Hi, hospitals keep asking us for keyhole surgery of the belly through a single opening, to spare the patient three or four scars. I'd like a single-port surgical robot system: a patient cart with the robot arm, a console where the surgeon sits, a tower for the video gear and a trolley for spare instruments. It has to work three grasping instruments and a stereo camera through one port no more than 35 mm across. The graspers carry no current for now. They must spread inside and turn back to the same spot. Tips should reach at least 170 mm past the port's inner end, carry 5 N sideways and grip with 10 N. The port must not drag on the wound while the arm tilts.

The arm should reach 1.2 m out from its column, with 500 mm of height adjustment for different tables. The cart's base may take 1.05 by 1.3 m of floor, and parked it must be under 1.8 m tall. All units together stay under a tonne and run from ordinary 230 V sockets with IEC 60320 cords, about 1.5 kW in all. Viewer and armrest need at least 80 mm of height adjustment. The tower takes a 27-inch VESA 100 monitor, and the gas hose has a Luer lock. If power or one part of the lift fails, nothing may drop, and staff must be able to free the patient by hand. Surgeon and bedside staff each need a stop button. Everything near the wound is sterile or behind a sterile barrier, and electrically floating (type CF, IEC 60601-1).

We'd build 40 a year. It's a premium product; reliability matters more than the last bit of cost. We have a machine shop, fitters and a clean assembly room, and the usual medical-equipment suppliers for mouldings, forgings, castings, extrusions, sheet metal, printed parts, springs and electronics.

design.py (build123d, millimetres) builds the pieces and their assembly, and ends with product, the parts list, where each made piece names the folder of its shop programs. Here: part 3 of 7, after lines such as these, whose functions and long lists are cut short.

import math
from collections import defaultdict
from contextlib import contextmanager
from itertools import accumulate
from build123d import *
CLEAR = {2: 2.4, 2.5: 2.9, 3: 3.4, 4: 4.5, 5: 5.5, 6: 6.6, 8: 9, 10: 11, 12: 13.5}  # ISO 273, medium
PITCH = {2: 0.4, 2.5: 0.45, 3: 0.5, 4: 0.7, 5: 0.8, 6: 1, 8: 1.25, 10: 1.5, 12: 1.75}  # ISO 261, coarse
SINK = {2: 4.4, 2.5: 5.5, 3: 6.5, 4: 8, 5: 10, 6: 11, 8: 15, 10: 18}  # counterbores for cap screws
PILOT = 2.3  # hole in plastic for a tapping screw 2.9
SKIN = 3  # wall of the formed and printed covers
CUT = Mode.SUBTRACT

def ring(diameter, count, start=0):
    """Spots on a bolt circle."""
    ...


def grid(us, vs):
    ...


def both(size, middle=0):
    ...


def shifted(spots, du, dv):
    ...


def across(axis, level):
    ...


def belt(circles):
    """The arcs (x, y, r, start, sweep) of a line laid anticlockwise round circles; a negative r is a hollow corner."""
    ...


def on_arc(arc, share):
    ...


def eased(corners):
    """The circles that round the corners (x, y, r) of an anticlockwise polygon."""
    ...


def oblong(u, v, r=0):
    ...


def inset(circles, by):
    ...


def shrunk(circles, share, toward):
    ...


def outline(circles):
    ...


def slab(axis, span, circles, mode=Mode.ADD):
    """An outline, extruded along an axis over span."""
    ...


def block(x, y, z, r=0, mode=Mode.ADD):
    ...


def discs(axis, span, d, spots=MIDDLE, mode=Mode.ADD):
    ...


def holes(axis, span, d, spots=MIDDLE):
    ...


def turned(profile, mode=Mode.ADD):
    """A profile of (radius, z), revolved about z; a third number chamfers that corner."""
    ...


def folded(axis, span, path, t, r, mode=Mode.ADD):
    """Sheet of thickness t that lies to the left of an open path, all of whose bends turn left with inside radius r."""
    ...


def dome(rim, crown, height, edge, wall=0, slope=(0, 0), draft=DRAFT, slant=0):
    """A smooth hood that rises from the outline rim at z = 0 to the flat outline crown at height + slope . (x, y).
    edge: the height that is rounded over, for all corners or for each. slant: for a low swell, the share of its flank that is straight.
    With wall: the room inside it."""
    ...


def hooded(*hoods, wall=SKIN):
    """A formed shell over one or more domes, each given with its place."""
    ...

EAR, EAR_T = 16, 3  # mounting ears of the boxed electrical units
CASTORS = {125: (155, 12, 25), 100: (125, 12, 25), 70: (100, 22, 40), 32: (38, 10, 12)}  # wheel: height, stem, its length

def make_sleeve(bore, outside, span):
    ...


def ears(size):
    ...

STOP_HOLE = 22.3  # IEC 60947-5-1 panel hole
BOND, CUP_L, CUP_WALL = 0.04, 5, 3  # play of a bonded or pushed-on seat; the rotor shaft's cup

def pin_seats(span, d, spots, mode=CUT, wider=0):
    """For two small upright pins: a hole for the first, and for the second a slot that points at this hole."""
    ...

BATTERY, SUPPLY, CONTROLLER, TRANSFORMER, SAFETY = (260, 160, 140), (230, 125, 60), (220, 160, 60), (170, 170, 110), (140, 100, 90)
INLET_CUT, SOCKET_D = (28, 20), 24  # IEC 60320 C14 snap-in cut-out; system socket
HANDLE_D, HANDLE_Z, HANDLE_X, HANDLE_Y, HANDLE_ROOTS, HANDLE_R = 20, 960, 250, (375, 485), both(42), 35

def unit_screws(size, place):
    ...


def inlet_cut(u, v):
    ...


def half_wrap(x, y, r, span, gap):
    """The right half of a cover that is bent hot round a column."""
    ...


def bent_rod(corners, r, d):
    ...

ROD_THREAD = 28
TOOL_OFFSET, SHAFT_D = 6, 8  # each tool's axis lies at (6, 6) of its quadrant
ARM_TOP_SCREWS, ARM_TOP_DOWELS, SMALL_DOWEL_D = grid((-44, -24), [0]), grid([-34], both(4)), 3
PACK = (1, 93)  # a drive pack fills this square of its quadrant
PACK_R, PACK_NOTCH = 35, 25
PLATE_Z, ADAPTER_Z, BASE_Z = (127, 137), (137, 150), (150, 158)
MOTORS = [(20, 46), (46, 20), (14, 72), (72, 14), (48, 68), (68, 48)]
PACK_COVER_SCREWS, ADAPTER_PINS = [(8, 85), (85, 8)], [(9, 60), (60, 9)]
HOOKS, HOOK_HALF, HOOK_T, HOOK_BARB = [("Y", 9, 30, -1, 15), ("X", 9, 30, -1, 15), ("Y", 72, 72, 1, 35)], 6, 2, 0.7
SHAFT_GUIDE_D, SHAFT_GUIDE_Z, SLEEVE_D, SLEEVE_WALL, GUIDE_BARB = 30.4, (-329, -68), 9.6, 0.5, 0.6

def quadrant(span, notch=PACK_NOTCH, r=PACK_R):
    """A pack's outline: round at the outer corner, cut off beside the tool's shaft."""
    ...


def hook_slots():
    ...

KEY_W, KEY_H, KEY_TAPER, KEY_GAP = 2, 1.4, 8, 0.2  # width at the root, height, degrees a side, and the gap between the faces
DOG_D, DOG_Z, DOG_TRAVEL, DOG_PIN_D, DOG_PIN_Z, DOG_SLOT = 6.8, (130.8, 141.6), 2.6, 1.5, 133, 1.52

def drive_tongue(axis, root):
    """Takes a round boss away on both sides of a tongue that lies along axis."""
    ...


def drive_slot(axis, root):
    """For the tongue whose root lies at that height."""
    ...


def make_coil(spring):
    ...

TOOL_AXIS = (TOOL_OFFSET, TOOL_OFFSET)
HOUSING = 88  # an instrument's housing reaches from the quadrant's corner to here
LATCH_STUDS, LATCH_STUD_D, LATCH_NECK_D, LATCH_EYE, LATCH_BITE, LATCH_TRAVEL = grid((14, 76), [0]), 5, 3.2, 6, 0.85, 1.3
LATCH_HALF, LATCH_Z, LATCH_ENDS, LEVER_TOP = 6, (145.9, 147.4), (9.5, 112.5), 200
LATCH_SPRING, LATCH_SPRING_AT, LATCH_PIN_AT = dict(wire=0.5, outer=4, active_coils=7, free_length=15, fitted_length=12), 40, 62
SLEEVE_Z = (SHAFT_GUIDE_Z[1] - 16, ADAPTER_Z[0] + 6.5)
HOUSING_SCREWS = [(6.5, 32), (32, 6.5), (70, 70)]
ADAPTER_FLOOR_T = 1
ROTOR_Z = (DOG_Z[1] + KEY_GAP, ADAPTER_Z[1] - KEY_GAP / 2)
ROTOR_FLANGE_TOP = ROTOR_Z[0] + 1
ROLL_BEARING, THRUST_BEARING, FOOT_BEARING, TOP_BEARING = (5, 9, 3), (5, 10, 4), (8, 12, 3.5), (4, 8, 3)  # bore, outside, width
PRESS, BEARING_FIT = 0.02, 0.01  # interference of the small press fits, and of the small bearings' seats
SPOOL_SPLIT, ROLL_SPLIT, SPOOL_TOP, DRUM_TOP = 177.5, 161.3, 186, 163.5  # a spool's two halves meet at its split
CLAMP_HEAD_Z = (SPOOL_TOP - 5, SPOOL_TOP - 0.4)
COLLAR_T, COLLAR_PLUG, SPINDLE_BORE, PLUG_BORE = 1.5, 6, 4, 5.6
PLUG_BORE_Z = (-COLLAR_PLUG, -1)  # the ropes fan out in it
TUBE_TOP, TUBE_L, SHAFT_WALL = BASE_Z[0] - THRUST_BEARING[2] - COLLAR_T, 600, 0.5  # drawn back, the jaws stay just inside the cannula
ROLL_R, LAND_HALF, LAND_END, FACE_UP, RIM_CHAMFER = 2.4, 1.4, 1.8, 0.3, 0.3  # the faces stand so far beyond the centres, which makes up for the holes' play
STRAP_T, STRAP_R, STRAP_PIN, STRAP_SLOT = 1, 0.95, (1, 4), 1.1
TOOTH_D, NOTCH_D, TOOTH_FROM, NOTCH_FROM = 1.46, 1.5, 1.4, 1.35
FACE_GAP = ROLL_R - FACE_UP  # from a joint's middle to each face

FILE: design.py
JAW_GAP, EAR_HALF, TONGUE, FORK, PIN_D = 2.8, 1.6, 1.3, 1.35, 2  # the jaws turn on a plain pin, and their ropes lie on their hubs
CROSS_L, LONG_L, CLEVIS_L, JAW_L, CAMERA_L = 8.6, 20, 11.6, 11, 24  # jaws so short still grip with 13 N under 5 N from the side
SHAFT_END_L, CAMERA_BORE, CAMERA_DEEP = 4, 7.1, 15
# Stainless rope 7 x 19, which breaks at 320 N; each has a hole of its own, with bell mouths. It is set to 35 N, and pulls with 65 N at the rated load and 100 N at the most.
# Its straight runs are crimped into hypotubes, so that a shoulder rope gives 1 mm at 80 N and a wrist rope at 60: the tip gives 1.4 mm a newton.
WIRE_D, WIRE_HOLE, WIRE_MOUTH, SPOOL_CORE, HYPOTUBE_D, CRIMP_D = 0.6, 0.7, 0.9, 5.5, 1.1, 1.2
DIAGONAL = Pos(*TOOL_AXIS, 0) * Rot(0, 0, 45)  # x from the tool's axis toward the spools
SHEAVE_T, IDLER_D, GUIDE_SHEAVE_D, SHIM_T = 0.9, 7, 10, 0.5  # sheaves lie 1 apart
# Three rows of idlers, of three, four and three, let the ropes down 0.9 apart, and all within 1.8 of the shaft's axis.
IDLER_AXLES, IDLER_HALF = [((IDLER_D - WIRE_D) / 2 + 0.9 * (1 - row), 167.5 + 7.5 * row) for row in range(3)], 5
IDLER_SLOTS = [(-1, 0, 1), (-1.5, -0.5, 0.5, 1.5), (-1, 0, 1)]
IDLER_SCREWS, GUIDE_POSTS, GUIDE_POST_D, GUIDE_SEAT = grid((26, 34), [0]), grid([45], both(7)), 8, SPOOL_SPLIT - 3
GUIDE_STACK = 6  # sheaves on each post, up to the cover's boss; those that carry no rope are spacers
SHAFT_ROPES = ring(5.4, 14, 90)  # where the ropes run in the shaft
SHAFT_SEAL_AT, SHAFT_SEAL_T, ANCHOR_AT, ANCHOR_L = 8, 2, 10.5, 5  # above the tube's lower end
LINK_ROPES, JAW_LEVER = ring(6.2, 16), 2.2  # no rope passes on a link's two axes, where the pins lie; the shoulder's pitch ropes end before they meet one
WIRE_HOLES, PITCH_HOLES = [xy for k, xy in enumerate(LINK_ROPES) if k % 4], LINK_ROPES[4::8]
# Where each pair of ropes runs in the links: at this spot, and opposite it.
WIRE_SPOTS = {axis: LINK_ROPES[k] for axis, k in {"wrist yaw": 1, "elbow yaw": 2, "wrist pitch": 3, "shoulder pitch": 4, "elbow pitch": 5, "grip": 6, "shoulder yaw": 7}.items()}
JAW_ROPE_X, ROPE_SEAT = {"wrist yaw": 2.9, "grip": 1.6}, 3  # where the jaws' ropes leave the clevis; a rope's end is brazed so deep in its link
ROPE_SPOT_D, ROPE_SPOT_DEEP = 1, 0.25  # the spot face on which a steep rope hole starts
# A nut on the roll spool's thread runs between two shoulders of a guide post. The controller finds a fitted tool's roll against this stop.
ROLL_RANGE, STOP_THREAD, STOP_THREAD_Z, STOP_NUT_Z, STOP_NECK_D = 260, 8, (165, 175), (166.5, 170.5), 6
ROLL_RATIO = round((SHAFT_D + WIRE_D) / (SPOOL_CORE + WIRE_D), 2)
STOP_TRAVEL = ROLL_RANGE * ROLL_RATIO / 360 * PITCH[STOP_THREAD]
STOP_NECK_Z = (STOP_NUT_Z[0] - STOP_TRAVEL, STOP_NUT_Z[1] + STOP_TRAVEL)
KEY_SLOT = (1.2, 1.2)  # in the top of each spool but the roll's, for the release key: wide, deep
GROOVE_X, GROOVE_CUTTER, GROOVE_ARC = (0.35, 1), 8, (-49, 255)  # round a jaw's hub
GROOVE_PATH_R = JAW_LEVER + (GROOVE_CUTTER - WIRE_D) / 2
FIRST_JOINT = TUBE_TOP - TUBE_L - SHAFT_END_L - FACE_GAP


def on_diagonal(spots, place=DIAGONAL):
    return [tuple((place * Pos(u, v, 0)).position)[:2] for u, v in spots]


def housing_plan(by=0):
    return inset([(TOOL_OFFSET, TOOL_OFFSET, 5.25), (HOUSING - 8, 9.5, 8), (HOUSING - 32, HOUSING - 32, 32), (9.5, HOUSING - 8, 8)], by)


ADAPTER_FLOOR_PLAN = quadrant((PACK[0] + 3, HOUSING - 5), PACK_NOTCH + 4, 26)


def make_sterile_adapter():
    """Used once, with rotors, latch and sleeve in it. Two dowels locate it and three hooks snap through the motor plate.
    The two beside the shaft take 75 N each of the slide's rated push and hold twice that; they let go when the far tab is prised up."""
    floor, under, (low, top) = ADAPTER_Z[0] + ADAPTER_FLOOR_T, PLATE_Z[0], LATCH_Z
    with BuildPart() as latch_room:
        block((LATCH_ENDS[0] - LATCH_TRAVEL - 0.5, LATCH_ENDS[1]), both(LATCH_HALF + 0.2), (low - 0.2, top + 0.1))
        pin_seats((low - 3.5, ADAPTER_Z[1]), LATCH_STUD_D + 0.1, LATCH_STUDS, Mode.ADD)
        discs("Z", (ADAPTER_Z[1] - 6, ADAPTER_Z[1]), PIN_D + 0.1, [(LATCH_PIN_AT, 0)])
        half = LATCH_SPRING["outer"] / 2 + 0.2
        block((LATCH_SPRING_AT, LATCH_SPRING_AT + LATCH_SPRING["fitted_length"] + 1), both(half), (sum(LATCH_Z) / 2 - half, ADAPTER_Z[1]))
    with BuildPart() as adapter:
        slab("Z", ADAPTER_Z, quadrant((PACK[0], PACK[1] - 0.5), 2 * TOOL_OFFSET + 1, PACK_R))
        slab("Z", (floor + 1, floor + 4), [(76, 76, 9), (84, 84, 7)])  # tab
        slab("Z", (ADAPTER_Z[0], floor), inset(ADAPTER_FLOOR_PLAN, -0.2), CUT)
        for axis, edge, middle, way, slope in HOOKS:
            rise = math.tan(math.radians(slope))
            hook = [(-0.2, floor), (-0.2 - HOOK_T, floor), (-0.2 - HOOK_T, under - 4), (-0.8, under - 4), (HOOK_BARB, under - 1.2),
                    (HOOK_BARB, under - 0.04 - HOOK_BARB * rise), (-0.2, under - 0.04 + 0.2 * rise)]
            slab(axis, both(HOOK_HALF, middle), eased([(edge + way * out, z) for out, z in hook[::way]]))
        holes("Z", ADAPTER_Z, 10.6, MOTORS)
        holes("Z", (ADAPTER_Z[0], ROTOR_FLANGE_TOP + 0.4), 12.6, MOTORS)
        pin_seats((ADAPTER_Z[0], floor + 4), SMALL_DOWEL_D + 0.1, ADAPTER_PINS)
        holes("Z", ADAPTER_Z, SLEEVE_D + 0.1, [TOOL_AXIS])
        holes("Z", (SLEEVE_Z[1], ADAPTER_Z[1]), THRUST_BEARING[1] + 1.4, [TOOL_AXIS])
        add(DIAGONAL * latch_room.part, mode=CUT)
    return adapter.part


def make_guide_sleeve():
    """Bonded to the adapter, it slides in the shaft guide: from adapter to cannula the tool runs in a closed, sterile and insulating tube."""
    return make_sleeve(SLEEVE_D - 2 * SLEEVE_WALL, SLEEVE_D, SLEEVE_Z)


def make_latch_bar():
    """x lies on the diagonal. The studs' cones push it aside, and it drops square into their grooves.
    Its lever stands level with the instrument's grip, where a finger frees it with 8 N at any depth of insertion."""
    (inner, outer), (low, top), eye = LATCH_ENDS, LATCH_Z, (LATCH_EYE - LATCH_STUD_D) / 2 + LATCH_BITE
    with BuildPart() as bar:
        folded("Y", both(LATCH_HALF), [(inner, low), (outer, low), (outer, LEVER_TOP)], top - low, top - low)
        holes("Z", LATCH_Z, LATCH_EYE, shifted(LATCH_STUDS, eye, 0))
        block((LATCH_SPRING_AT - 1, LATCH_SPRING_AT + LATCH_SPRING["fitted_length"]), both(LATCH_SPRING["outer"] / 2 + 0.2), LATCH_Z, mode=CUT)
        block((LATCH_PIN_AT - PIN_D / 2, LATCH_PIN_AT + PIN_D / 2 + LATCH_TRAVEL), both(PIN_D / 2 + 0.3), LATCH_Z, mode=CUT)
    return bar.part


def make_latch_spring():
    return make_coil(LATCH_SPRING)


LATCH_GROOVE = (LATCH_Z[0] - 0.02, LATCH_Z[1] + 0.3)


def make_latch_stud():
    """Pressed through the instrument's base down to its head; it locates the instrument and holds it down."""
    r, neck, (low, top) = LATCH_STUD_D / 2 + PRESS / 2, LATCH_NECK_D / 2, LATCH_GROOVE
    with BuildPart() as stud:
        turned([(0, low - 3), (1.2, low - 3), (r, low - 0.8), (r, low), (neck, low), (neck, top), (r, top), (r, BASE_Z[1]), (3.5, BASE_Z[1]), (3.5, BASE_Z[1] + 1), (0, BASE_Z[1] + 1)])
    return stud.part


def make_adapter_floor():
    """Shuts the rotors in, and seals the drape's edge to the adapter."""  # the drape's film is left off
    z = (0, ADAPTER_FLOOR_T)
    with BuildPart() as floor:
        slab("Z", z, ADAPTER_FLOOR_PLAN)
        holes("Z", z, DOG_D + 0.7, MOTORS)
        holes("Z", z, 4.4, ADAPTER_PINS)
        for slot in hook_slots():
            slab("Z", z, inset(slot, -1), CUT)
    return floor.part


ROTOR_BODY = [(0, ROTOR_Z[0]), (6, ROTOR_Z[0]), (6, ROTOR_FLANGE_TOP), (5, ROTOR_FLANGE_TOP)]
ROTOR_SECTION = [*ROTOR_BODY, (5, ROTOR_Z[1]), (3.8, ROTOR_Z[1]), (3.8, ROTOR_Z[1] + KEY_H), (0, ROTOR_Z[1] + KEY_H)]


def make_adapter_rotor():
    """Slot and tongue lie crosswise, and so take up an offset between motor and spool. It insulates the tool from the motor, by 8 of creepage."""
    with BuildPart() as rotor:
        turned(ROTOR_SECTION)
        drive_slot("X", DOG_Z[1])
        drive_tongue("Y", ROTOR_Z[1])
    return rotor.part


def make_video_feed_through():
    with BuildPart() as contact:
        turned([*ROTOR_BODY, (5, ADAPTER_Z[1], 0.3), (0, ADAPTER_Z[1])])
    return contact.part


def make_video_plug():
    step, (low, top) = BASE_Z[1] - FOOT_BEARING[2], BASE_Z
    with BuildPart() as contact:
        turned([(0, low), (5.2, low, 0.3), (5.2, step), (5.97, step), (5.97, top), (2, top), (2, top + 5), (0, top + 5)])
    return contact.part


def make_bearing_ring(bearing, inner):
    bore, outside, wide = bearing
    split = (bore + outside) / 2
    return make_sleeve(bore, split - 0.1, (0, wide)) if inner else make_sleeve(split + 0.1, outside, (0, wide))


def make_thrust_washer(on_shaft):
    """The shaft's washer with the balls, or the housing's."""
    bore, outside, high = THRUST_BEARING
    return make_sleeve(bore, outside - 0.2, (0, high - 1.2)) if on_shaft else make_sleeve(bore + 0.2, outside, (high - 1.2, high))


def make_instrument_base():
    """Takes the pull of all ropes, between idler block, guide posts and the spools' bearings. The code by which the tool's uses are counted is lasered into it."""
    idler = on_diagonal(IDLER_SCREWS)
    with BuildPart() as base:
        slab("Z", BASE_Z, housing_plan())
        for (_, outside, wide), spots in ((FOOT_BEARING, MOTORS), (ROLL_BEARING, [TOOL_AXIS])):
            holes("Z", (BASE_Z[1] - wide, BASE_Z[1]), outside - BEARING_FIT, spots)
            holes("Z", BASE_Z, outside - 1.4, spots)
        holes("Z", BASE_Z, GUIDE_POST_D, on_diagonal(GUIDE_POSTS))
        holes("Z", BASE_Z, LATCH_STUD_D, on_diagonal(LATCH_STUDS))
        holes("Z", BASE_Z, CLEAR[3], HOUSING_SCREWS + idler)
        holes("Z", (BASE_Z[0], BASE_Z[0] + 3.2), SINK[3], HOUSING_SCREWS + idler)
    return base.part


GRIP_WELLS, GRIP_WELL_D, GRIP_WELL_FLOOR, KEY_HOLE = grid((29, 57), [0]), 19, 34, 4.5


def make_instrument_cover():
    """z = 0 on the base. Its deck carries the spools' upper bearings and the guide posts' ends. Finger and thumb lift it by two wells in its crown.
    With the power off, a key through the hole over each spool opens the jaws and straightens the arm, against the motors' gears.
    The first hole serves the camera; a grasper has its roll there, whose spool has no slot for the key."""
    hood = dict(rim=housing_plan(0.2), crown=[(20, 20, 6), (56, 24, 6), (46, 46, 16), (24, 56, 6)], height=46, edge=24, draft=0.5)
    deck, stack, posts = SPOOL_TOP - BASE_Z[1], GUIDE_SEAT + GUIDE_STACK + 0.2 - BASE_Z[1], on_diagonal(GUIDE_POSTS)
    wells, top = on_diagonal(GRIP_WELLS), hood["height"] + 1
    with BuildPart() as room:
        add(dome(**hood, wall=2))
        slab("Z", (deck, deck + 5), eased([(40, -1), (HOUSING, -1), (HOUSING, HOUSING), (-1, HOUSING), (-1, 40)]), CUT)
        discs("Z", (GRIP_WELL_FLOOR - 1.5, top), GRIP_WELL_D + 4, wells, CUT)
        discs("Z", (-2, deck + 5), 7, HOUSING_SCREWS, CUT)
        discs("Z", (stack, deck), 7, posts, CUT)
    with BuildPart() as cover:
        add(dome(**hood))
        add(room.part, mode=CUT)
        holes("Z", (deck, deck + TOP_BEARING[2]), TOP_BEARING[1] + 0.1, MOTORS)
        holes("Z", (deck, deck + TOP_BEARING[2] + 0.5), TOP_BEARING[1] - 1.4, MOTORS)
        holes("Z", (deck, top), KEY_HOLE, MOTORS)
        holes("Z", (GRIP_WELL_FLOOR, top), GRIP_WELL_D, wells)
        pin_seats((stack, deck + 5), 4.1, posts)
        holes("Z", (0, 12), PILOT, HOUSING_SCREWS)
        block((-1, 15.5), (-1, 15.5), (-1, deck + 1), mode=CUT)
    return cover.part


SPOOL_FOOT, STEM_D = ROTOR_Z[1] + KEY_GAP, TOP_BEARING[0] - 0.02


def spool_section(split):
    foot, collar, top = (FOOT_BEARING[0] + BEARING_FIT) / 2, FOOT_BEARING[0] / 2 + 0.8, SPOOL_TOP + TOP_BEARING[2]
    return [(0, SPOOL_FOOT), (foot - 0.3, SPOOL_FOOT), (foot, SPOOL_FOOT + 0.3), (foot, BASE_Z[1]), (collar, BASE_Z[1]), (collar, BASE_Z[1] + 1), (SPOOL_CORE / 2, BASE_Z[1] + 1),
            (SPOOL_CORE / 2, split), (STEM_D / 2, split), (STEM_D / 2, top - 0.3), (STEM_D / 2 - 0.3, top), (0, top)]


def spool(split, keyed=False):
    """The lower half of a split capstan, with the stem for the upper."""
    with BuildPart() as capstan:
        turned(spool_section(split))
        drive_slot("Y", ROTOR_Z[1])
        holes("X", both(SPOOL_CORE), CRIMP_D, [(0, max(split - 5, BASE_Z[1] + 2.1))])
        if keyed:
            top = SPOOL_TOP + TOP_BEARING[2]
            block(both(STEM_D), both(KEY_SLOT[0] / 2), (top - KEY_SLOT[1], top), mode=CUT)
    return capstan.part


def spool_clamp(split, shank):
    """The upper half winds the other rope. It is turned against the lower until both are taut, and locked by its set screw."""
    low, top = CLAMP_HEAD_Z
    turned([(2, split), (SPOOL_CORE / 2, split), *shank, (6, low), (6, top, 0.3), (SPOOL_CORE / 2, top), (SPOOL_CORE / 2, SPOOL_TOP), (2, SPOOL_TOP)])
    holes("X", (0, 6), 3, [(0, (low + top) / 2)])


def make_spool():
    return spool(SPOOL_SPLIT, keyed=True)


def make_roll_spool():
    return spool(ROLL_SPLIT)


def make_spool_clamp():
    with BuildPart() as capstan:
        spool_clamp(SPOOL_SPLIT, [(SPOOL_CORE / 2, CLAMP_HEAD_Z[0])])
        holes("Z", CLAMP_HEAD_Z, CRIMP_D, [(-4, 0)])
    return capstan.part


def make_roll_spool_clamp():
    """Above its rope it is threaded M8 for the stop nut."""
    start = STOP_THREAD_Z[0]
    with BuildPart() as capstan:
        spool_clamp(ROLL_SPLIT, [(SPOOL_CORE / 2, start), (STOP_THREAD / 2, start, 0.6), (STOP_THREAD / 2, CLAMP_HEAD_Z[0])])
        holes("X", (-SPOOL_CORE / 2, 0), CRIMP_D, [(0, start - 1)])
    return capstan.part


STOP_ARM = Vector(on_diagonal(GUIDE_POSTS)[1]) - Vector(MOTORS[0])


def make_roll_stop_nut():
    """Its fork, along x, lies round the guide post's neck."""
    reach, slot = STOP_ARM.length, STOP_NECK_D / 2 + 0.05
    with BuildPart() as nut:
        slab("Z", STOP_NUT_Z, [(0, 0, 6.5), (reach + 1, -4.3, 0.8), (reach + 1, 4.3, 0.8)])
        slab("Z", STOP_NUT_Z, [(reach - 0.1, 0, slot), (reach + 6, 0, slot)], CUT)
        holes("Z", STOP_NUT_Z, STOP_THREAD)
    return nut.part


IDLER_SLOT = oblong((-6, 12.5), both(2.1), 2.05)


def make_idler_block():
    """Reaches over the roll ropes, and holds three rows of sheaves that turn the other ropes down the shaft's axis; x lies on the diagonal."""
    foot, under, top = BASE_Z[1], DRUM_TOP + 0.7, IDLER_AXLES[-1][1] + 3.5
    with BuildPart() as strut:
        slab("Y", both(IDLER_HALF), eased([(22, foot), (38, foot), (38, foot + 12, 3), (11, foot + 12, 3), (6, top, 2), (-0.7, top, 2), (-0.7, under, 1), (22, under, 2)]))
        slab("Z", (foot, top), IDLER_SLOT, CUT)
        holes("Y", both(IDLER_HALF), SMALL_DOWEL_D, IDLER_AXLES)
        holes("Z", (foot, foot + 12), 3, IDLER_SCREWS)
    return strut.part


def make_guide_post():
    """Its sheaves bring the ropes from the spools in line with the idlers; the shoulders of its neck stop the roll's nut."""
    r, (low, top) = GUIDE_POST_D / 2 + 0.01, STOP_NECK_Z
    with BuildPart() as post:
        turned([(0, BASE_Z[0]), (r, BASE_Z[0], 0.4), (r, low), (STOP_NECK_D / 2, low), (STOP_NECK_D / 2, top), (r, top),
                (r, GUIDE_SEAT, 0.5), (STEM_D / 2, GUIDE_SEAT), (STEM_D / 2, SPOOL_TOP + 2, 0.4), (0, SPOOL_TOP + 2)])
    return post.part


def make_sheave(bore, d):
    r, root = d / 2, d / 2 - WIRE_D
    with BuildPart() as sheave:
        turned([(bore / 2 + 0.02, 0), (r, 0), (r, 0.1), (root, 0.15), (root, SHEAVE_T - 0.15), (r, SHEAVE_T - 0.1), (r, SHEAVE_T), (bore / 2 + 0.02, SHEAVE_T)])
    return sheave.part


def make_tool_shaft():
    return make_sleeve(SHAFT_D - 2 * SHAFT_WALL, SHAFT_D, (-TUBE_L, 0))


def make_roll_drum():
    """Pressed on the spindle's top, it holds the bearings on. The two roll ropes wrap it and are crimped in its holes."""
    bore, low, top = (ROLL_BEARING[0] - PRESS) / 2, BASE_Z[1] - TUBE_TOP, DRUM_TOP - TUBE_TOP
    with BuildPart() as drum:
        turned([(bore, low), (3.4, low), (3.4, low + 0.3), (5, low + 0.3), (5, low + 1), (SHAFT_D / 2, low + 1), (SHAFT_D / 2, top, 0.3), (bore, top)])
        for span, z in (((0, 5), low + 2), ((-5, 0), top - 1.2)):
            holes("X", span, CRIMP_D, [(0, z)])
    return drum.part


def make_shaft_collar():
    """Plugs the tube's top, takes the ropes' pull into the thrust bearing, and goes on as a hollow spindle. Four cross holes seat the crimps of the elbow's ties."""
    plug, spindle, bore, top = SHAFT_D / 2 - SHAFT_WALL - 0.02, ROLL_BEARING[0] / 2, SPINDLE_BORE / 2, DRUM_TOP - TUBE_TOP
    with BuildPart() as band:
        turned([(bore, PLUG_BORE_Z[1]), *[(PLUG_BORE / 2, z) for z in PLUG_BORE_Z[::-1]], (plug, -COLLAR_PLUG, 0.3), (plug, 0), (5, 0), (5, COLLAR_T), (spindle, COLLAR_T), (spindle, top, 0.15), (bore, top)])
        for axis in "XY":
            holes(axis, both(5), CRIMP_D, [(0, -COLLAR_PLUG / 2)])
    return band.part


def make_shaft_bush():
    bore, spigot, high = ROLL_BEARING[0] / 2 + 0.02, (ROLL_BEARING[1] - 1.4 - BOND) / 2, THRUST_BEARING[2]
    with BuildPart() as bush:
        turned([(bore, -high), (5, -high), (5, 0), (spigot, 0), (spigot, 5, 0.3), (bore, 5)])
    return bush.part


def make_rope_anchor():
    """Slides in the tube's lower end. The elbow's four ties are soldered in it, so that only their last 60 mm stretch under a side load;
    their long upper ends keep them taut. The other ropes pass freely."""
    with BuildPart() as anchor:
        turned([(0, 0), (SHAFT_D / 2 - SHAFT_WALL - 0.05, 0, 0.2), (SHAFT_D / 2 - SHAFT_WALL - 0.05, ANCHOR_L, 0.2), (0, ANCHOR_L)])
        holes("Z", (0, ANCHOR_L), WIRE_D + 0.15, SHAFT_ROPES)
    return anchor.part


def make_shaft_seal():
    """Keeps gas and fluid out of the shaft; the tube squeezes it, and each hole is stretched round its rope. Those that the endoscope leaves empty are stopped with silicone."""
    with BuildPart() as seal:
        discs("Z", (0, SHAFT_SEAL_T), SHAFT_D - 2 * SHAFT_WALL + 0.3)
        holes("Z", (0, SHAFT_SEAL_T), WIRE_D - 0.05, SHAFT_ROPES)
    return seal.part


def rolling_end(axis, middle, way):
    """Two lands on a link's face, round about a pin along axis, with a slot for the strap between them, a tooth on one side and a notch on the other.
    way: 1 if they point up to the joint's middle. The lands bear 490 N of preload at 2900 MPa, which 52 HRC stands for a tool's few uses."""
    centre, face = middle - way * ROLL_R, middle - way * FACE_GAP
    side = lambda *span: sorted(way * v for v in span)
    with BuildPart() as lands:
        discs(axis, side(-LAND_END, TOOTH_FROM), 2 * ROLL_R, [(0, centre)])
        slab(axis, both(LAND_END), oblong(both(LAND_HALF), sorted((face, middle + way))), Mode.INTERSECT)
        slab(axis, side(TOOTH_FROM, LAND_END), [(0, z, TOOTH_D / 2) for z in (centre, middle)])
        holes(axis, side(-LAND_END, -NOTCH_FROM), NOTCH_D, [(0, middle)])
    add(lands.part)
    slab("Z", sorted((centre - way * (STRAP_R + 0.15), middle + way)), strap_slot(axis), CUT)
    holes(axis, both(SHAFT_D), STRAP_PIN[0], [(0, centre)])


def strap_slot(axis):
    return [(*(0, end)[::1 if axis == "X" else -1], STRAP_SLOT / 2) for end in both(LAND_HALF + 0.1)]

def link_body(low, top, chamfers=(RIM_CHAMFER, RIM_CHAMFER)):
    turned([(0, low), *[(SHAFT_D / 2, z, *[by] * bool(by)) for z, by in zip((low, top), chamfers)], (0, top)])


def bell_mouths(level, spots):
    """Countersunk and tumbled, so that a rope slides over no edge."""
    deep = (WIRE_MOUTH - WIRE_HOLE) / 2
    for way, radii in ((-1, (WIRE_HOLE, WIRE_MOUTH)), (1, (WIRE_MOUTH, WIRE_HOLE))):
        with Locations(*[(x, y, level + way * deep / 2) for x, y in spots]):
            Cone(radii[0] / 2, radii[1] / 2, deep, mode=CUT)


def rope_holes(span, spots):
    holes("Z", span, WIRE_HOLE, spots)
    for level in span:
        bell_mouths(level, spots)


def rope_seats(spots):
    holes("Z", (-FACE_GAP - ROPE_SEAT, -FACE_GAP), WIRE_HOLE, spots)
    bell_mouths(-FACE_GAP, spots)


def pair(axis):
    x, y = WIRE_SPOTS[axis]
    return [(x, y), (-x, -y)]


def bending_link(length, axis):
    """Its upper joint lies along x at z = 0, its lower one along axis."""
    body = (FACE_GAP - length, -FACE_GAP)
    link_body(*body)
    rope_holes(body, WIRE_HOLES)
    rolling_end("X", 0, 1)
    rolling_end(axis, -length, -1)


def make_cross_link():
    with BuildPart() as link:
        bending_link(CROSS_L, "Y")
        rope_seats(PITCH_HOLES)
    return link.part


def make_long_link():
    with BuildPart() as link:
        bending_link(LONG_L, "X")
    return link.part


def jaw_rope_way(axis, side):
    """Through the clevis, from a hole of the wrist joint to the plane of its jaw's groove."""
    x, y = (side * v for v in WIRE_SPOTS[axis])
    return Vector(x, y, -FACE_GAP), Vector(math.copysign(JAW_ROPE_X[axis], x), sum(GROOVE_X) / (-2 if axis == "grip" else 2), JAW_GAP - CLEVIS_L)


def make_wrist_clevis():
    """Two ears, reamed for the jaws' pin; four slanted holes bring the jaws' ropes in line with the jaws' hubs.
    The grip's two are steep, and start on spot faces."""
    low, top, level = -CLEVIS_L - EAR_HALF - 1, JAW_GAP - CLEVIS_L, -CLEVIS_L
    with BuildPart() as link:
        link_body(low, -FACE_GAP, (0, RIM_CHAMFER))
        slab("Y", both(5), [(-5, low, 0), (5, low, 0), (5, top, 0), (EAR_HALF, top, 0), (0, level, -EAR_HALF), (-EAR_HALF, top, 0), (-5, top, 0)], CUT)
        slab("Y", both(FORK), oblong(both(5), (low, top)), CUT)
        holes("Y", both(5), PIN_D, [(0, level)])
        for start, end in [jaw_rope_way(axis, side) for axis in JAW_ROPE_X for side in (1, -1)]:
            with Locations(Plane((start + end) / 2, z_dir=start - end)):
                Cylinder(WIRE_HOLE / 2, (start - end).length + 0.6, mode=CUT)
        for start, end in [jaw_rope_way("grip", side) for side in (1, -1)]:
            with Locations(Plane(start, z_dir=start - end)):
                Cylinder(ROPE_SPOT_D / 2, 2 * ROPE_SPOT_DEEP, mode=CUT)
        rope_seats(pair("wrist pitch"))
        rolling_end("X", 0, 1)
    return link.part


def make_shaft_end():
    body = (FACE_GAP, FACE_GAP + SHAFT_END_L)
    with BuildPart() as end:
        link_body(*body, (RIM_CHAMFER, 0))
        rope_holes(body, WIRE_HOLES + PITCH_HOLES)
        rolling_end("X", 0, -1)
    return end.part


def make_joint_strap():
    """Its holes are a tenth over their pins, so that it carries nothing while the lands touch."""
    with BuildPart() as strap:
        slab("Z", both(STRAP_T / 2), [(x, 0, STRAP_R) for x in both(ROLL_R)])
        holes("Z", both(STRAP_T / 2), STRAP_PIN[0] + 0.1, grid(both(ROLL_R), [0]))
    return strap.part


def make_jaw():
    """The two jaws are alike; each hub fills half of the clevis. Its rope runs in a groove, and is crimped where that passes through the neck."""
    blade, (start, end) = eased([(0.02, -JAW_L), (1.2, -JAW_L, 0.5), (2.3, -6, 3), (2.3, -3.3), (0.02, -3.3)]), GROOVE_ARC
    with BuildPart() as jaw:
        discs("X", (0.03, TONGUE), 5.2)
        block((0.03, TONGUE), (0.02, 2.3), (-3.3, 0))
        slab("X", both(TONGUE), blade)
        holes("X", both(TONGUE), PIN_D + 0.05)
        with BuildSketch(across("X", GROOVE_X[0])):
            for arc in ((start, 120), (90, end)):
                SlotArc(Edge.make_circle(GROOVE_PATH_R, Plane.XY, *arc), GROOVE_CUTTER)
        extrude(amount=GROOVE_X[1] - GROOVE_X[0], mode=CUT)
    return jaw.part


def make_camera_head():
    """The two coax have holes of their own, where a tool has its grip's ropes."""
    roof = CAMERA_DEEP - CAMERA_L
    with BuildPart() as head:
        link_body(-CAMERA_L, -FACE_GAP, (0, RIM_CHAMFER))
        holes("Z", (-CAMERA_L, roof), CAMERA_BORE)
        holes("Z", (roof, -FACE_GAP), WIRE_HOLE, pair("grip"))
        bell_mouths(-FACE_GAP, pair("grip"))
        rope_seats(pair("elbow pitch"))
        rolling_end("X", 0, 1)
    return head.part


def make_camera_module():
    with BuildPart() as module:
        discs("Z", (0, 14), 7.04)
        holes("Z", (0, 0.3), 2.4, grid(both(1.6), [0]))
        holes("Z", (0, 0.3), 1.2, grid([0], both(2.3)))
    return module.part


def make_probe_tip():
    """Blunt tip of the two spare tools on the trolley."""
    with BuildPart() as tip:
        turned([(0, -24), (1.5, -24, 0.5), (4, -6), (4, 0), (3.48, 0), (3.48, 5, 0.3), (0, 5)])
    return tip.part


# ---------------------------------------------------------------- surgeon's console
# The console's own axes: y away from the surgeon, x to the surgeon's right.
CONSOLE = Pos(-2400, -1870, 0) * Rot(0, 0, -39)
SOLE_Z = (CASTORS[32][0], CASTORS[32][0] + 12)
SOLE_HALF, SOLE_Y, TOE_X, TOE_R, HEEL_R = 435, (-368, 535), 322, 45, 60
SOLE_PLAN = eased([(-SOLE_HALF, SOLE_Y[0], TOE_R), (-TOE_X, SOLE_Y[0], TOE_R), (-TOE_X, -290, 25), (TOE_X, -290, 25), (TOE_X, SOLE_Y[0], TOE_R),
                   (SOLE_HALF, SOLE_Y[0], TOE_R), (SOLE_HALF, SOLE_Y[1], HEEL_R), (-SOLE_HALF, SOLE_Y[1], HEEL_R)])
SOLE_BUMPER_T = 10
POD_X, POD_DEEP = 378, 52
SOLE_CASTORS = grid(both(POD_X), (-225, 425))
SIDE_POD = dict(rim=eased([(-364, 0, 10), (535, 0, 12), (505, 95, 80), (380, 158, 200), (-205, 200, 135), (-252, 540, 12), (-345, 540, 12), (-345, 120, 150)]),
                crown=eased([(-342, 16, 6), (498, 16, 8), (478, 80, 55), (372, 136, 180), (-221, 180, 150), (-270, 522, 6), (-326, 522, 6), (-326, 116, 168)]), height=POD_DEEP, edge=22)
POD_ARCH = [(-75, 42, 18), (300, 42, 18), (135, 82, 54)]
POD_SWELL = dict(rim=POD_ARCH, crown=shrunk(POD_ARCH, 0.2, (130, 75)), height=10, edge=8, slant=0.6)
POST_Y, POST_W, POST_Z, ARMREST_RANGE = -298, 66, (SOLE_Z[1], 585, 680), (-40, 60)
POST_SCREWS = grid(both(18), both(18))
DUCT_D, DUCT_Z = 34, 165  # the lifting columns' cable duct, and its mouth
RIB_T, HOOD_RIB_T = 6, 5
RIB_Y, RIB_SCREWS, RIB_POSTS, RIB_POST_L = (-180, 380), grid([24], (-150, 100, 350)), {1: grid((-130, 345), [125]), -1: grid((-110, 325), [125])}, POD_DEEP - SKIN - RIB_T // 2
BOX_X, BOX_Y, BOX_Z, BOX_R = 300, (230, 510), (SOLE_Z[1], 328), 45
BOX_PORT, BOX_VENTS, BOX_EARTH = (110, 150), grid(range(160, 241, 16), (105, 275)), (20, 490)  # x and z, in the rear wall; on the sole plate
BOX_POSTS, LONG_POST_L = grid(both(262), (275, 465)), 278
STAND_AT, STAND_SIZE, STAND_Z, HOOD_RANGE = (0, 340), (170, 140), (SOLE_Z[1], 1000, 1200), (-40, 100)
STAND_SCREWS = grid(both(45), both(32))
CONSOLE_RELAY, VIEWER_VIDEO = (120, 44, 100), (120, 30, 80)
CONSOLE_UNITS = {"Power supply": (SUPPLY, (175, 370, 90)), "Controller": (CONTROLLER, (-172, 370, 90)), "Console safety relay": (CONSOLE_RELAY, (268, 370, 90)),
                 "Viewer video unit": (VIEWER_VIDEO, (-274, 370, 90))}
TRAY_X, TRAY_T, TRAY_SCREWS = 290, 3, grid(both(255), (-250, 212))
PEDAL, PEDAL_ROW, PEDAL_PITCH = (70, 100, 28), 150, 115  # no pedal stands behind another, and a shoe on one clears the next
PEDALS = {"Black pedal": [(-2 * PEDAL_PITCH, -90), (-PEDAL_PITCH, PEDAL_ROW), (PEDAL_PITCH, PEDAL_ROW)], "Yellow pedal": [(0, PEDAL_ROW)], "Blue pedal": [(2 * PEDAL_PITCH, PEDAL_ROW)]}
PEDAL_SPOTS = [xy for spots in PEDALS.values() for xy in spots]
PEDAL_SCREWS = [s for xy in PEDAL_SPOTS for s in shifted(ears(PEDAL), *xy)]
BOX_LEAD, POD_LEADS = (-40, 465), grid(both(POD_X - 30), [-195])  # leads run under the sole plate, between these holes
ARMREST_PLAN = eased([(-425, -395, 50), (425, -395, 50), (425, -235, 40), (325, -235, 40), (290, -295, 60), (-290, -295, 60), (-325, -235, 40), (-425, -235, 40)])
ARMREST_HOOD = dict(rim=ARMREST_PLAN, crown=inset(ARMREST_PLAN, 24), height=58, edge=26)
ARMREST_T, ARMREST_BUTTON, TOUCH_AT = 12, (-290, -345), (0, -345)
PAD_POSTS, PAD_POST_D, PAD_POST_L = grid((-240, -100, 100, 240), [-357]), 16, ARMREST_HOOD["height"] - SKIN - 0.2  # less the glue line
DECK_Z = (STAND_Z[2], STAND_Z[2] + 12)
MASTERS = grid(both(225), [360])
BAND_HALF = 215
HOOD_PROFILE = eased([(-375, 1002, 70), (140, 1002, 110), (245, 1098, 120), (440, 1165, 40), (462, 1330, 110), (235, 1493, 330), (-105, 1493, 400), (-352, 1312, 110), (-412, 1095, 70)])
HOOD_CROWN = eased([(-352, 1040, 45), (128, 1040, 85), (222, 1128, 130), (372, 1195, 20), (385, 1305, 70), (205, 1432, 230), (-75, 1432, 300), (-315, 1282, 80), (-372, 1105, 45)])
HOOD_LEAN = 6  # the hood narrows toward the surgeon by this many degrees a side
HOOD_SIDE = dict(rim=HOOD_PROFILE, crown=HOOD_CROWN, height=104, edge=90, slope=(math.tan(math.radians(HOOD_LEAN)), 0))
CHEEK_LINE = [(-272, 1142, 72), (90, 1140, 82), (20, 1290, 78)]  # the swell on each side, which the dark trim borders
HOOD_SWELL = dict(rim=CHEEK_LINE, crown=shrunk(CHEEK_LINE, 0.15, (-20, 1195)), height=26, edge=22, slant=0.55)
HOOD_SCREWS, HOOD_POST_L = [(-308, 1250), (-66, 1362), (172, 1412), (292, 1355)], 110
HOOD_RIB_Y, HOOD_RIB_TOP = (-319, 304), 1424
HOOD_SEAM, SEAM_D = [(160, 1467), (371, 1344)], 2
HOOD_VENTS, HOOD_VENT = grid(both(176), [25]), (44, 72, 2)
ROOF_POSTS, BELLY_POSTS, BELLY_POST_L = grid(both(150), [70]), grid(both(150), (-120, 40)), 195
HOOD_RIB_SCREWS = grid([22], (-150, 0, 150))  # the ribs' feet point outward, where a driver reaches them beside the band
VIEWER_SIZE, EYES = (250, 150), grid(both(32), [-10])  # 64 between the pupils
VIEWER_DEEP, VIEWER_BRACKET_X, VIEWER_BRACKET_T = 75, both(92), 5
VIEWER_SCREWS, VIEWER_DECK_SCREWS = grid([0], (-5, -32)), grid([0], (-185, -157))  # on a bracket's own axes
BACK_HANDLE, HANDLE_BRACKET_SCREWS = [(190, 0), (190, 120), (-190, 120), (-190, 0)], grid((-150, -80, 80, 150), [398])


def hood_face(first, share):
    """A place on the flat of the hood's band that follows corner first: z outward, x across."""
    arcs = belt(HOOD_PROFILE)
    a, b = on_arc(arcs[first], 1), on_arc(arcs[(first + 1) % len(arcs)], 0)
    at, way = a + (b - a) * share, (b - a).normalized()
    return Location(Plane((0, at.X, at.Y), x_dir=(1, 0, 0), z_dir=(0, way.Y, -way.X)))


VIEWER_PLACE, BACK_PLACE = hood_face(7, 0.5), hood_face(3, 0.75)
HOOD_CROWN_PLACE = Pos(0, 0, HOOD_SIDE["height"]) * Rot(0, -HOOD_LEAN, 0)  # in a side shell's own axes


def hood_rib_place(side):
    """The upright face of a rib, parallel to its side shell's flat."""
    crown = BAND_HALF + HOOD_SIDE["height"]
    return Pos(side * crown, 0, 0) * Rot(0, 0, -side * HOOD_LEAN) * Pos(-side * (SKIN + HOOD_POST_L), 0, 0)


def make_sole_plate():
    with BuildPart() as plate:
        slab("Z", SOLE_Z, SOLE_PLAN)
        holes("Z", SOLE_Z, 10, SOLE_CASTORS)
        holes("Z", SOLE_Z, CLEAR[8], shifted(STAND_SCREWS, *STAND_AT))
        for side in (1, -1):
            holes("Z", SOLE_Z, CLEAR[6], shifted(POST_SCREWS, side * POD_X, POST_Y))
            holes("Z", SOLE_Z, 6, shifted(RIB_SCREWS, side * POD_X, 0))
        holes("Z", SOLE_Z, 6, TRAY_SCREWS + [s for unit in CONSOLE_UNITS.values() for s in unit_screws(*unit)] + PEDAL_SCREWS)
        holes("Z", SOLE_Z, 5, BOX_POSTS)
        holes("Z", SOLE_Z, 4, [BOX_EARTH])
        holes("Z", SOLE_Z, 14, POD_LEADS + PEDAL_SPOTS)
        holes("Z", SOLE_Z, 30, [BOX_LEAD])
    return plate.part


def make_toe_bumper():
    """The black guard round each toe of the sole plate; the origin lies in the middle of the toe's front edge."""
    t, half = SOLE_BUMPER_T, (SOLE_HALF - TOE_X) / 2
    with BuildPart() as bumper:
        folded("Z", SOLE_Z, [(-half - t, TOE_R + 5), (-half - t, -t), (half + t, -t), (half + t, TOE_R + 5)], t, TOE_R)
    return bumper.part


def make_heel_bumper():
    """The same round each rear corner; the origin lies where the plate's edges meet."""
    t, leg = SOLE_BUMPER_T, HEEL_R + 30
    with BuildPart() as bumper:
        folded("Z", SOLE_Z, [(t, -leg), (t, t), (-leg, t)], t, HEEL_R)
    return bumper.part


def make_lifting_column(size, z, stroke, r, screws, d):
    """Outer tube of a bought lifting column; the inner tube's piston meets its floor and its collar."""
    x, y = both(size[0] / 2), both(size[1] / 2)
    piston = z[1] - 40 - stroke[1] - 20
    with BuildPart() as tube:
        block(x, y, z[:2], r)
        slab("Z", (piston + stroke[0], z[1] - 40), inset(oblong(x, y, r), 3), CUT)
        slab("Z", (z[1] - 40, z[1]), inset(oblong(x, y, r), 4.8), CUT)
        holes("Z", (z[0], z[0] + 20), d, screws)
        holes("Z", (DUCT_Z - DUCT_D / 2, z[1]), DUCT_D)
        holes("Y", (0, y[1]), DUCT_D, [(0, DUCT_Z)])
    return tube.part


def make_lifting_ram(size, z, stroke, r, screws, d):
    plan, piston = oblong(both(size[0] / 2), both(size[1] / 2), r), z[1] - 40 - stroke[1] - 20
    with BuildPart() as ram:
        slab("Z", (piston, piston + 20), inset(plan, 3.2))
        slab("Z", (piston, z[2]), inset(plan, 5))
        holes("Z", (z[2] - 20, z[2]), d, screws)
        holes("Z", (piston, z[2]), DUCT_D)
    return ram.part


STAND, POST = (STAND_SIZE, STAND_Z, HOOD_RANGE, 26, STAND_SCREWS, 8), ((POST_W, POST_W), POST_Z, ARMREST_RANGE, 12, POST_SCREWS, 6)


POD_DOMES = [(Location(), SIDE_POD), (Pos(0, 0, POD_DEEP - 2), POD_SWELL)]
POD_NOTCHES = [(x, y, (-1, POST_W / 2 + 1)) for x, y in (((POST_Y - POST_W / 2 - 1, 460), (-12, 18)), (both(POST_W / 2 + 1, POST_Y), (522, 552)))]


def pod_shell(side):
    """Half of a side pod, lying on its rim: x is the console's y, and y is height above the sole plate."""
    with BuildPart() as shell:
        hooded(*POD_DOMES)
        for notch in POD_NOTCHES:
            block(*notch, mode=CUT)
        holes("Z", (POD_DEEP - 6, POD_DEEP + 1), CLEAR[5], shifted(RIB_POSTS[side], 0, -SOLE_Z[1]))
        if side < 0:
            mirror(about=Plane.YZ, mode=Mode.REPLACE)
    return shell.part


def make_right_pod_shell():
    return pod_shell(1)


def make_left_pod_shell():
    return pod_shell(-1)


def make_pod_rib():
    with BuildPart() as rib:
        folded("Y", RIB_Y, [(-RIB_T / 2, 150), (-RIB_T / 2, SOLE_Z[1]), (33, SOLE_Z[1])], RIB_T, RIB_T)
        holes("Z", (SOLE_Z[1], SOLE_Z[1] + RIB_T), CLEAR[6], RIB_SCREWS)
        holes("X", both(RIB_T / 2), 5, RIB_POSTS[1] + RIB_POSTS[-1])
    return rib.part


def box_wall(side):
    """The right half takes the system socket, the left the mains inlet."""
    half = (BOX_Y[1] - BOX_Y[0]) / 2
    with BuildPart() as wall:
        half_wrap(BOX_X, half, BOX_R, BOX_Z, 0.5)
        for x, z in BOX_VENTS:
            slab("Y", (half - SKIN, half), [(x, end, 3) for end in both(25, z)], CUT)
        slab("X", (BOX_X - SKIN, BOX_X), [(half - BOX_R - back, BOX_Z[1] - 24, 3.5) for back in (8, 26)], CUT)  # vent under the top
        if side > 0:
            holes("Y", (half - SKIN, half), SOCKET_D, [BOX_PORT])
        else:
            slab("Y", (half - SKIN, half), inlet_cut(*BOX_PORT), CUT)
            mirror(about=Plane.YZ, mode=Mode.REPLACE)
    return wall.part


def make_right_box_wall():
    return box_wall(1)


def make_left_box_wall():
    return box_wall(-1)


def stand_plan(by):
    return inset(oblong(both(STAND_SIZE[0] / 2, STAND_AT[0]), both(STAND_SIZE[1] / 2, STAND_AT[1]), 26), -by)


def make_box_top():
    z = (BOX_Z[1], BOX_Z[1] + 4)
    with BuildPart() as top:
        block(both(BOX_X), BOX_Y, z, BOX_R)
        slab("Z", z, stand_plan(2), CUT)
        holes("Z", z, CLEAR[5], BOX_POSTS)
    return top.part


def make_stand_flare():
    sections = [(0, 38), (3, 36), (9, 24), (20, 13), (36, 6), (56, 3.5)]  # height, and how far out from the column
    with BuildPart() as flare:
        loft([Pos(0, 0, z) * outline(stand_plan(by)) for z, by in sections])
        slab("Z", (0, 56), stand_plan(1), CUT)
        loft([Pos(0, 0, z) * outline(stand_plan(by)) for z, by in ((0, 28), (7, 17), (17, 7), (30, 0.5))], mode=CUT)
    return flare.part


def make_pedal_tray():
    z = (SOLE_Z[1], SOLE_Z[1] + TRAY_T)
    with BuildPart() as tray:
        block(both(TRAY_X), (-285, 226), z, 30)
        holes("Z", z, CLEAR[6], TRAY_SCREWS + PEDAL_SCREWS)
        holes("Z", z, 18, PEDAL_SPOTS)
    return tray.part


def make_pedal():
    with BuildPart() as pedal:
        slab("X", both(PEDAL[0] / 2), eased([(-PEDAL[1] / 2, 0), (PEDAL[1] / 2, 0), (PEDAL[1] / 2, 2.4 * PEDAL[2], 12), (-PEDAL[1] / 2, PEDAL[2], 8)]))
        block(both(PEDAL[0] / 2 + EAR), both(15), (0, EAR_T), 4)
        holes("Z", (0, EAR_T), CLEAR[6], ears(PEDAL))
    return pedal.part


def make_armrest_plate():
    with BuildPart() as plate:
        slab("Z", (0, ARMREST_T), ARMREST_PLAN)
        for x in both(POD_X):
            holes("Z", (0, ARMREST_T), CLEAR[6], shifted(POST_SCREWS, x, POST_Y))
            holes("Z", (0, ARMREST_T), 14, [(x, POST_Y)])
        holes("Z", (0, ARMREST_T), CLEAR[3], PAD_POSTS)
    return plate.part


def make_pad_post():
    """Solvent-welded under the pad's crown; a screw from below draws it down."""
    with BuildPart() as post:
        discs("Z", (0, PAD_POST_L), PAD_POST_D)
        holes("Z", (0, 16), PILOT)
    return post.part


def make_armrest_pad():
    span = (ARMREST_HOOD["height"] - 6, ARMREST_HOOD["height"] + 1)
    with BuildPart() as pad:
        hooded((Location(), ARMREST_HOOD))
        holes("Z", span, STOP_HOLE, [ARMREST_BUTTON])
        holes("Z", span, 12, [TOUCH_AT])
    return pad.part


MOUNT_D, MOUNT_L, MOUNT_SCREWS = 100, 155, ring(90, 4, 45)


def make_hood_deck():
    """Carries both master arms, the viewer and the hood."""
    x, y = MASTERS[1]
    with BuildPart() as deck:
        slab("Z", DECK_Z, eased([(-222, -200, 20), (222, -200, 20), (x + 56, y + 52, 48), (-x - 56, y + 52, 48)]))
        block(both(110), (-140, 230), DECK_Z, 40, CUT)
        holes("Z", DECK_Z, CLEAR[8], shifted(STAND_SCREWS, *STAND_AT))
        holes("Z", DECK_Z, 30, MASTERS + [STAND_AT])
        holes("Z", DECK_Z, CLEAR[4], [s for at in MASTERS for s in shifted(MOUNT_SCREWS, *at)])
        holes("Z", DECK_Z, 5, ROOF_POSTS + BELLY_POSTS)
        holes("Z", DECK_Z, 6, [s for x in VIEWER_BRACKET_X for s in shifted(VIEWER_DECK_SCREWS, x, 0)])
        holes("Z", DECK_Z, 6, HANDLE_BRACKET_SCREWS)
        holes("Z", DECK_Z, 6, [tuple((hood_rib_place(side) * Pos(side * u, v)).position)[:2] for side in (1, -1) for u, v in HOOD_RIB_SCREWS])
    return deck.part


def hood_rib(side):
    front, back, top = HOOD_RIB_Y[0] - 1, HOOD_RIB_Y[1] + 1, HOOD_RIB_TOP + 1
    with BuildPart() as rib:
        folded("Y", HOOD_RIB_Y, [(-HOOD_RIB_T, HOOD_RIB_TOP), (-HOOD_RIB_T, DECK_Z[1]), (36, DECK_Z[1])], HOOD_RIB_T, 1.5 * HOOD_RIB_T)
        for corner in ([(front, 1270), (-55, top), (front, top)], [(back, 1365), (back, top), (200, top)]):
            slab("X", (-HOOD_RIB_T - 1, 1), eased(corner), CUT)
        holes("Z", (DECK_Z[1], DECK_Z[1] + HOOD_RIB_T), CLEAR[6], HOOD_RIB_SCREWS)
        holes("X", (-HOOD_RIB_T, 0), 5, HOOD_SCREWS)
        if side < 0:
            mirror(about=Plane.YZ, mode=Mode.REPLACE)
    return rib.part


def make_right_hood_rib():
    return hood_rib(1)


def make_left_hood_rib():
    return hood_rib(-1)


def make_hood_band():
    """Brow, roof, back and belly in one hot-bent sheet, open below for the column and the master arms."""
    opening = hood_face(2, 0.5)
    length = (hood_face(2, 0).position - hood_face(2, 1).position).length
    with BuildPart() as band:
        slab("X", both(BAND_HALF), HOOD_PROFILE)
        slab("X", both(BAND_HALF), inset(HOOD_PROFILE, SKIN), CUT)
        with Locations(opening):
            Box(3 * BAND_HALF, length - 4, 4 * SKIN, mode=CUT)
        with BuildSketch(Plane(VIEWER_PLACE)):
            RectangleRounded(VIEWER_SIZE[0] + 1, VIEWER_SIZE[1] - 19, 45)
        extrude(amount=-2 * SKIN, mode=CUT)
        with Locations(BACK_PLACE), Locations(BACK_HANDLE[0], BACK_HANDLE[-1]):
            Cylinder(CLEAR[8] / 2, 4 * SKIN, mode=CUT)
        with BuildSketch(Plane(VIEWER_PLACE)), Locations(*HOOD_VENTS):
            SlotOverall(HOOD_VENT[1] - 12, HOOD_VENT[0] - 12, rotation=90)
        extrude(amount=-2 * SKIN, mode=CUT)
        holes("Z", (1485, 1495), CLEAR[5], ROOF_POSTS)
        holes("Z", both(2 * SKIN, DECK_Z[0] - BELLY_POST_L), CLEAR[5], BELLY_POSTS)
    return band.part


HOOD_DOMES = [(Location(), HOOD_SIDE), (HOOD_CROWN_PLACE * Pos(0, 0, -2), HOOD_SWELL)]
HOOD_NOTCH = (both(MOUNT_D / 2 + 3, MASTERS[0][1]), (1080, DECK_Z[0] - 8), (-1, MASTERS[1][0] + MOUNT_D / 2 + 3 - BAND_HALF))


def hood_seam(count=24):
    """Points of the seam, on the outside of the right shell."""
    skin, (start, end) = dome(**HOOD_SIDE), (Vector(*xy, 2 * HOOD_SIDE["height"]) for xy in HOOD_SEAM)
    return [skin.find_intersection_points(Axis(start + (end - start) * k / count, (0, 0, -1)))[0][0] for k in range(count + 1)]


def hood_side(side):
    """Lying on its rim: x is the console's y, y its z."""
    seam = Edge.make_spline(hood_seam())
    with BuildPart() as shell:
        hooded(*HOOD_DOMES)
        with BuildSketch(Plane(seam @ 0, z_dir=seam % 0)):
            Circle(SEAM_D / 2)
        sweep(path=seam, mode=CUT)
        block(*HOOD_NOTCH, mode=CUT)
        with Locations(HOOD_CROWN_PLACE), Locations(*HOOD_SCREWS):
            Cylinder(CLEAR[5] / 2, 10, mode=CUT)
        if side < 0:
            mirror(about=Plane.YZ, mode=Mode.REPLACE)
    return shell.part


def make_right_hood_side():
    return hood_side(1)


def make_left_hood_side():
    return hood_side(-1)


def make_hood_trim():
    with BuildPart() as trim:
        slab("Z", (0, 2), inset(CHEEK_LINE, -9))
        slab("Z", (0, 2), inset(CHEEK_LINE, -0.5), CUT)
        slab("Z", (0, 2), eased([(50, 1000), (300, 1000), (300, 1450), (-25, 1450), (-25, 1250), (50, 1150)]), CUT)
    return trim.part


def make_hood_vent():
    """The oval grille on each side of the viewer, which lets the displays' heat out."""
    wide, high, thick = HOOD_VENT
    with BuildPart() as grille:
        with BuildSketch():
            SlotOverall(high, wide, rotation=90)
            with GridLocations(0, 8, 1, 5):
                SlotOverall(wide - 16, 3.5, mode=CUT)
        extrude(amount=thick)
    return grille.part


def make_viewer_bracket():
    """Two of these hold the viewer from the deck, and with it the surgeon's forehead and the front of the band."""
    wall = VIEWER_PLACE * Pos(0, 0, -VIEWER_DEEP)
    lean, end = wall.y_axis.direction, (wall * Pos(0, -44, 0)).position
    corner = end + lean * ((DECK_Z[0] - end.Z) / lean.Z)
    with BuildPart() as bracket:
        folded("X", both(20), [(-143, DECK_Z[0]), (corner.Y, DECK_Z[0]), (end.Y, end.Z)], VIEWER_BRACKET_T, 6)
        holes("Z", (DECK_Z[0] - VIEWER_BRACKET_T, DECK_Z[0]), CLEAR[6], VIEWER_DECK_SCREWS)
        with Locations(wall), Locations(*VIEWER_SCREWS):
            Cylinder(2.5, 3 * VIEWER_BRACKET_T, mode=CUT)
    return bracket.part


def make_viewer():
    """The dark recess for the surgeon's face; z = 0 on the band's outer face."""
    x, y = both(VIEWER_SIZE[0] / 2), both(VIEWER_SIZE[1] / 2 - 10)
    back, floor = -VIEWER_DEEP, SKIN - VIEWER_DEEP
    with BuildPart() as viewer:
        block(x, y, (back, 0), 45)
        slab("Z", (0, 3), inset(oblong(x, y, 45), -9))
        slab("Z", (floor, 3), inset(oblong(x, y, 45), SKIN), CUT)
        holes("Z", (back, floor), 36.2, EYES)
        holes("Z", (back, floor), CLEAR[5], [s for u in VIEWER_BRACKET_X for s in shifted(VIEWER_SCREWS, u, 0)])
        block(both(70), (28, 62), (floor, -25), 14)  # forehead rest
        block(both(67), (31, 59), (back, -28), 11, CUT)
    return viewer.part


BROW_SLOPE, BROW_TIP = (-45, 40), 2  # its two ends slope down over this span of y, and stop where they are still so thick


def make_brow():
    """The white peak over the viewer."""
    plan = inset(oblong(both(VIEWER_SIZE[0] / 2), both(VIEWER_SIZE[1] / 2 - 10), 45), -9)
    with BuildPart() as brow:
        slab("Z", (3, 38), inset(plan, -6))
        slab("Z", (3, 38), inset(plan, 8), CUT)
        fillet(brow.faces().sort_by(Axis.Z)[-1].edges(), 5)
        low, high = BROW_SLOPE
        tip = low + (high - low) * (3 + BROW_TIP) / 40
        slab("X", both(200), eased([(-100, 0), (tip, 0), (tip, 3 + BROW_TIP), (high, 40), (-100, 40)]), CUT)
    return brow.part


def make_eyepiece():
    with BuildPart() as unit:
        turned([(0, 22), (15, 22), (15, 25), (18, 25, 1), (18, -3), (0, -3)])
        block(both(30), both(24), (-70, -3), 4)
    return unit.part


def make_handle_bracket():
    """Takes the pull on the back handle into the deck."""
    lean, top = BACK_PLACE.y_axis.direction, (BACK_PLACE * Pos(0, -22, -SKIN - 0.1)).position
    corner = top - lean * ((top.Z - DECK_Z[1]) / lean.Z)
    with BuildPart() as bracket:
        folded("X", both(BAND_HALF - 7), [(386, DECK_Z[1]), (corner.Y, DECK_Z[1]), (top.Y, top.Z)], 4, 5)
        for side in (1, -1):
            block(sorted((side * 170, side * 250)), (370, 415), (DECK_Z[1], DECK_Z[1] + 4), 8, CUT)
        holes("Z", (DECK_Z[1], DECK_Z[1] + 4), CLEAR[6], HANDLE_BRACKET_SCREWS)
        with Locations(BACK_PLACE), Locations(BACK_HANDLE[0], BACK_HANDLE[-1]):
            Cylinder(CLEAR[8] / 2, 20, mode=CUT)
    return bracket.part


def make_back_handle():
    with BuildPart() as handle:
        add(bent_rod([(x, 0, z) for x, z in BACK_HANDLE], HANDLE_R, HANDLE_D))
        holes("Z", (0, ROD_THREAD), 8, [BACK_HANDLE[0], BACK_HANDLE[-1]])
    return handle.part


# ---------------------------------------------------------------- master arms
# An arm's own axes: z = 0 under its mount, on the yaw axis.
BIG_SERVO = dict(d=76, long=40, pcd=64, boss=36, out=8, out_pcd=24, screw=4, count=4)
SMALL_SERVO = dict(d=34, long=26, pcd=28, boss=18, out=7, out_pcd=11, screw=2.5, count=2)
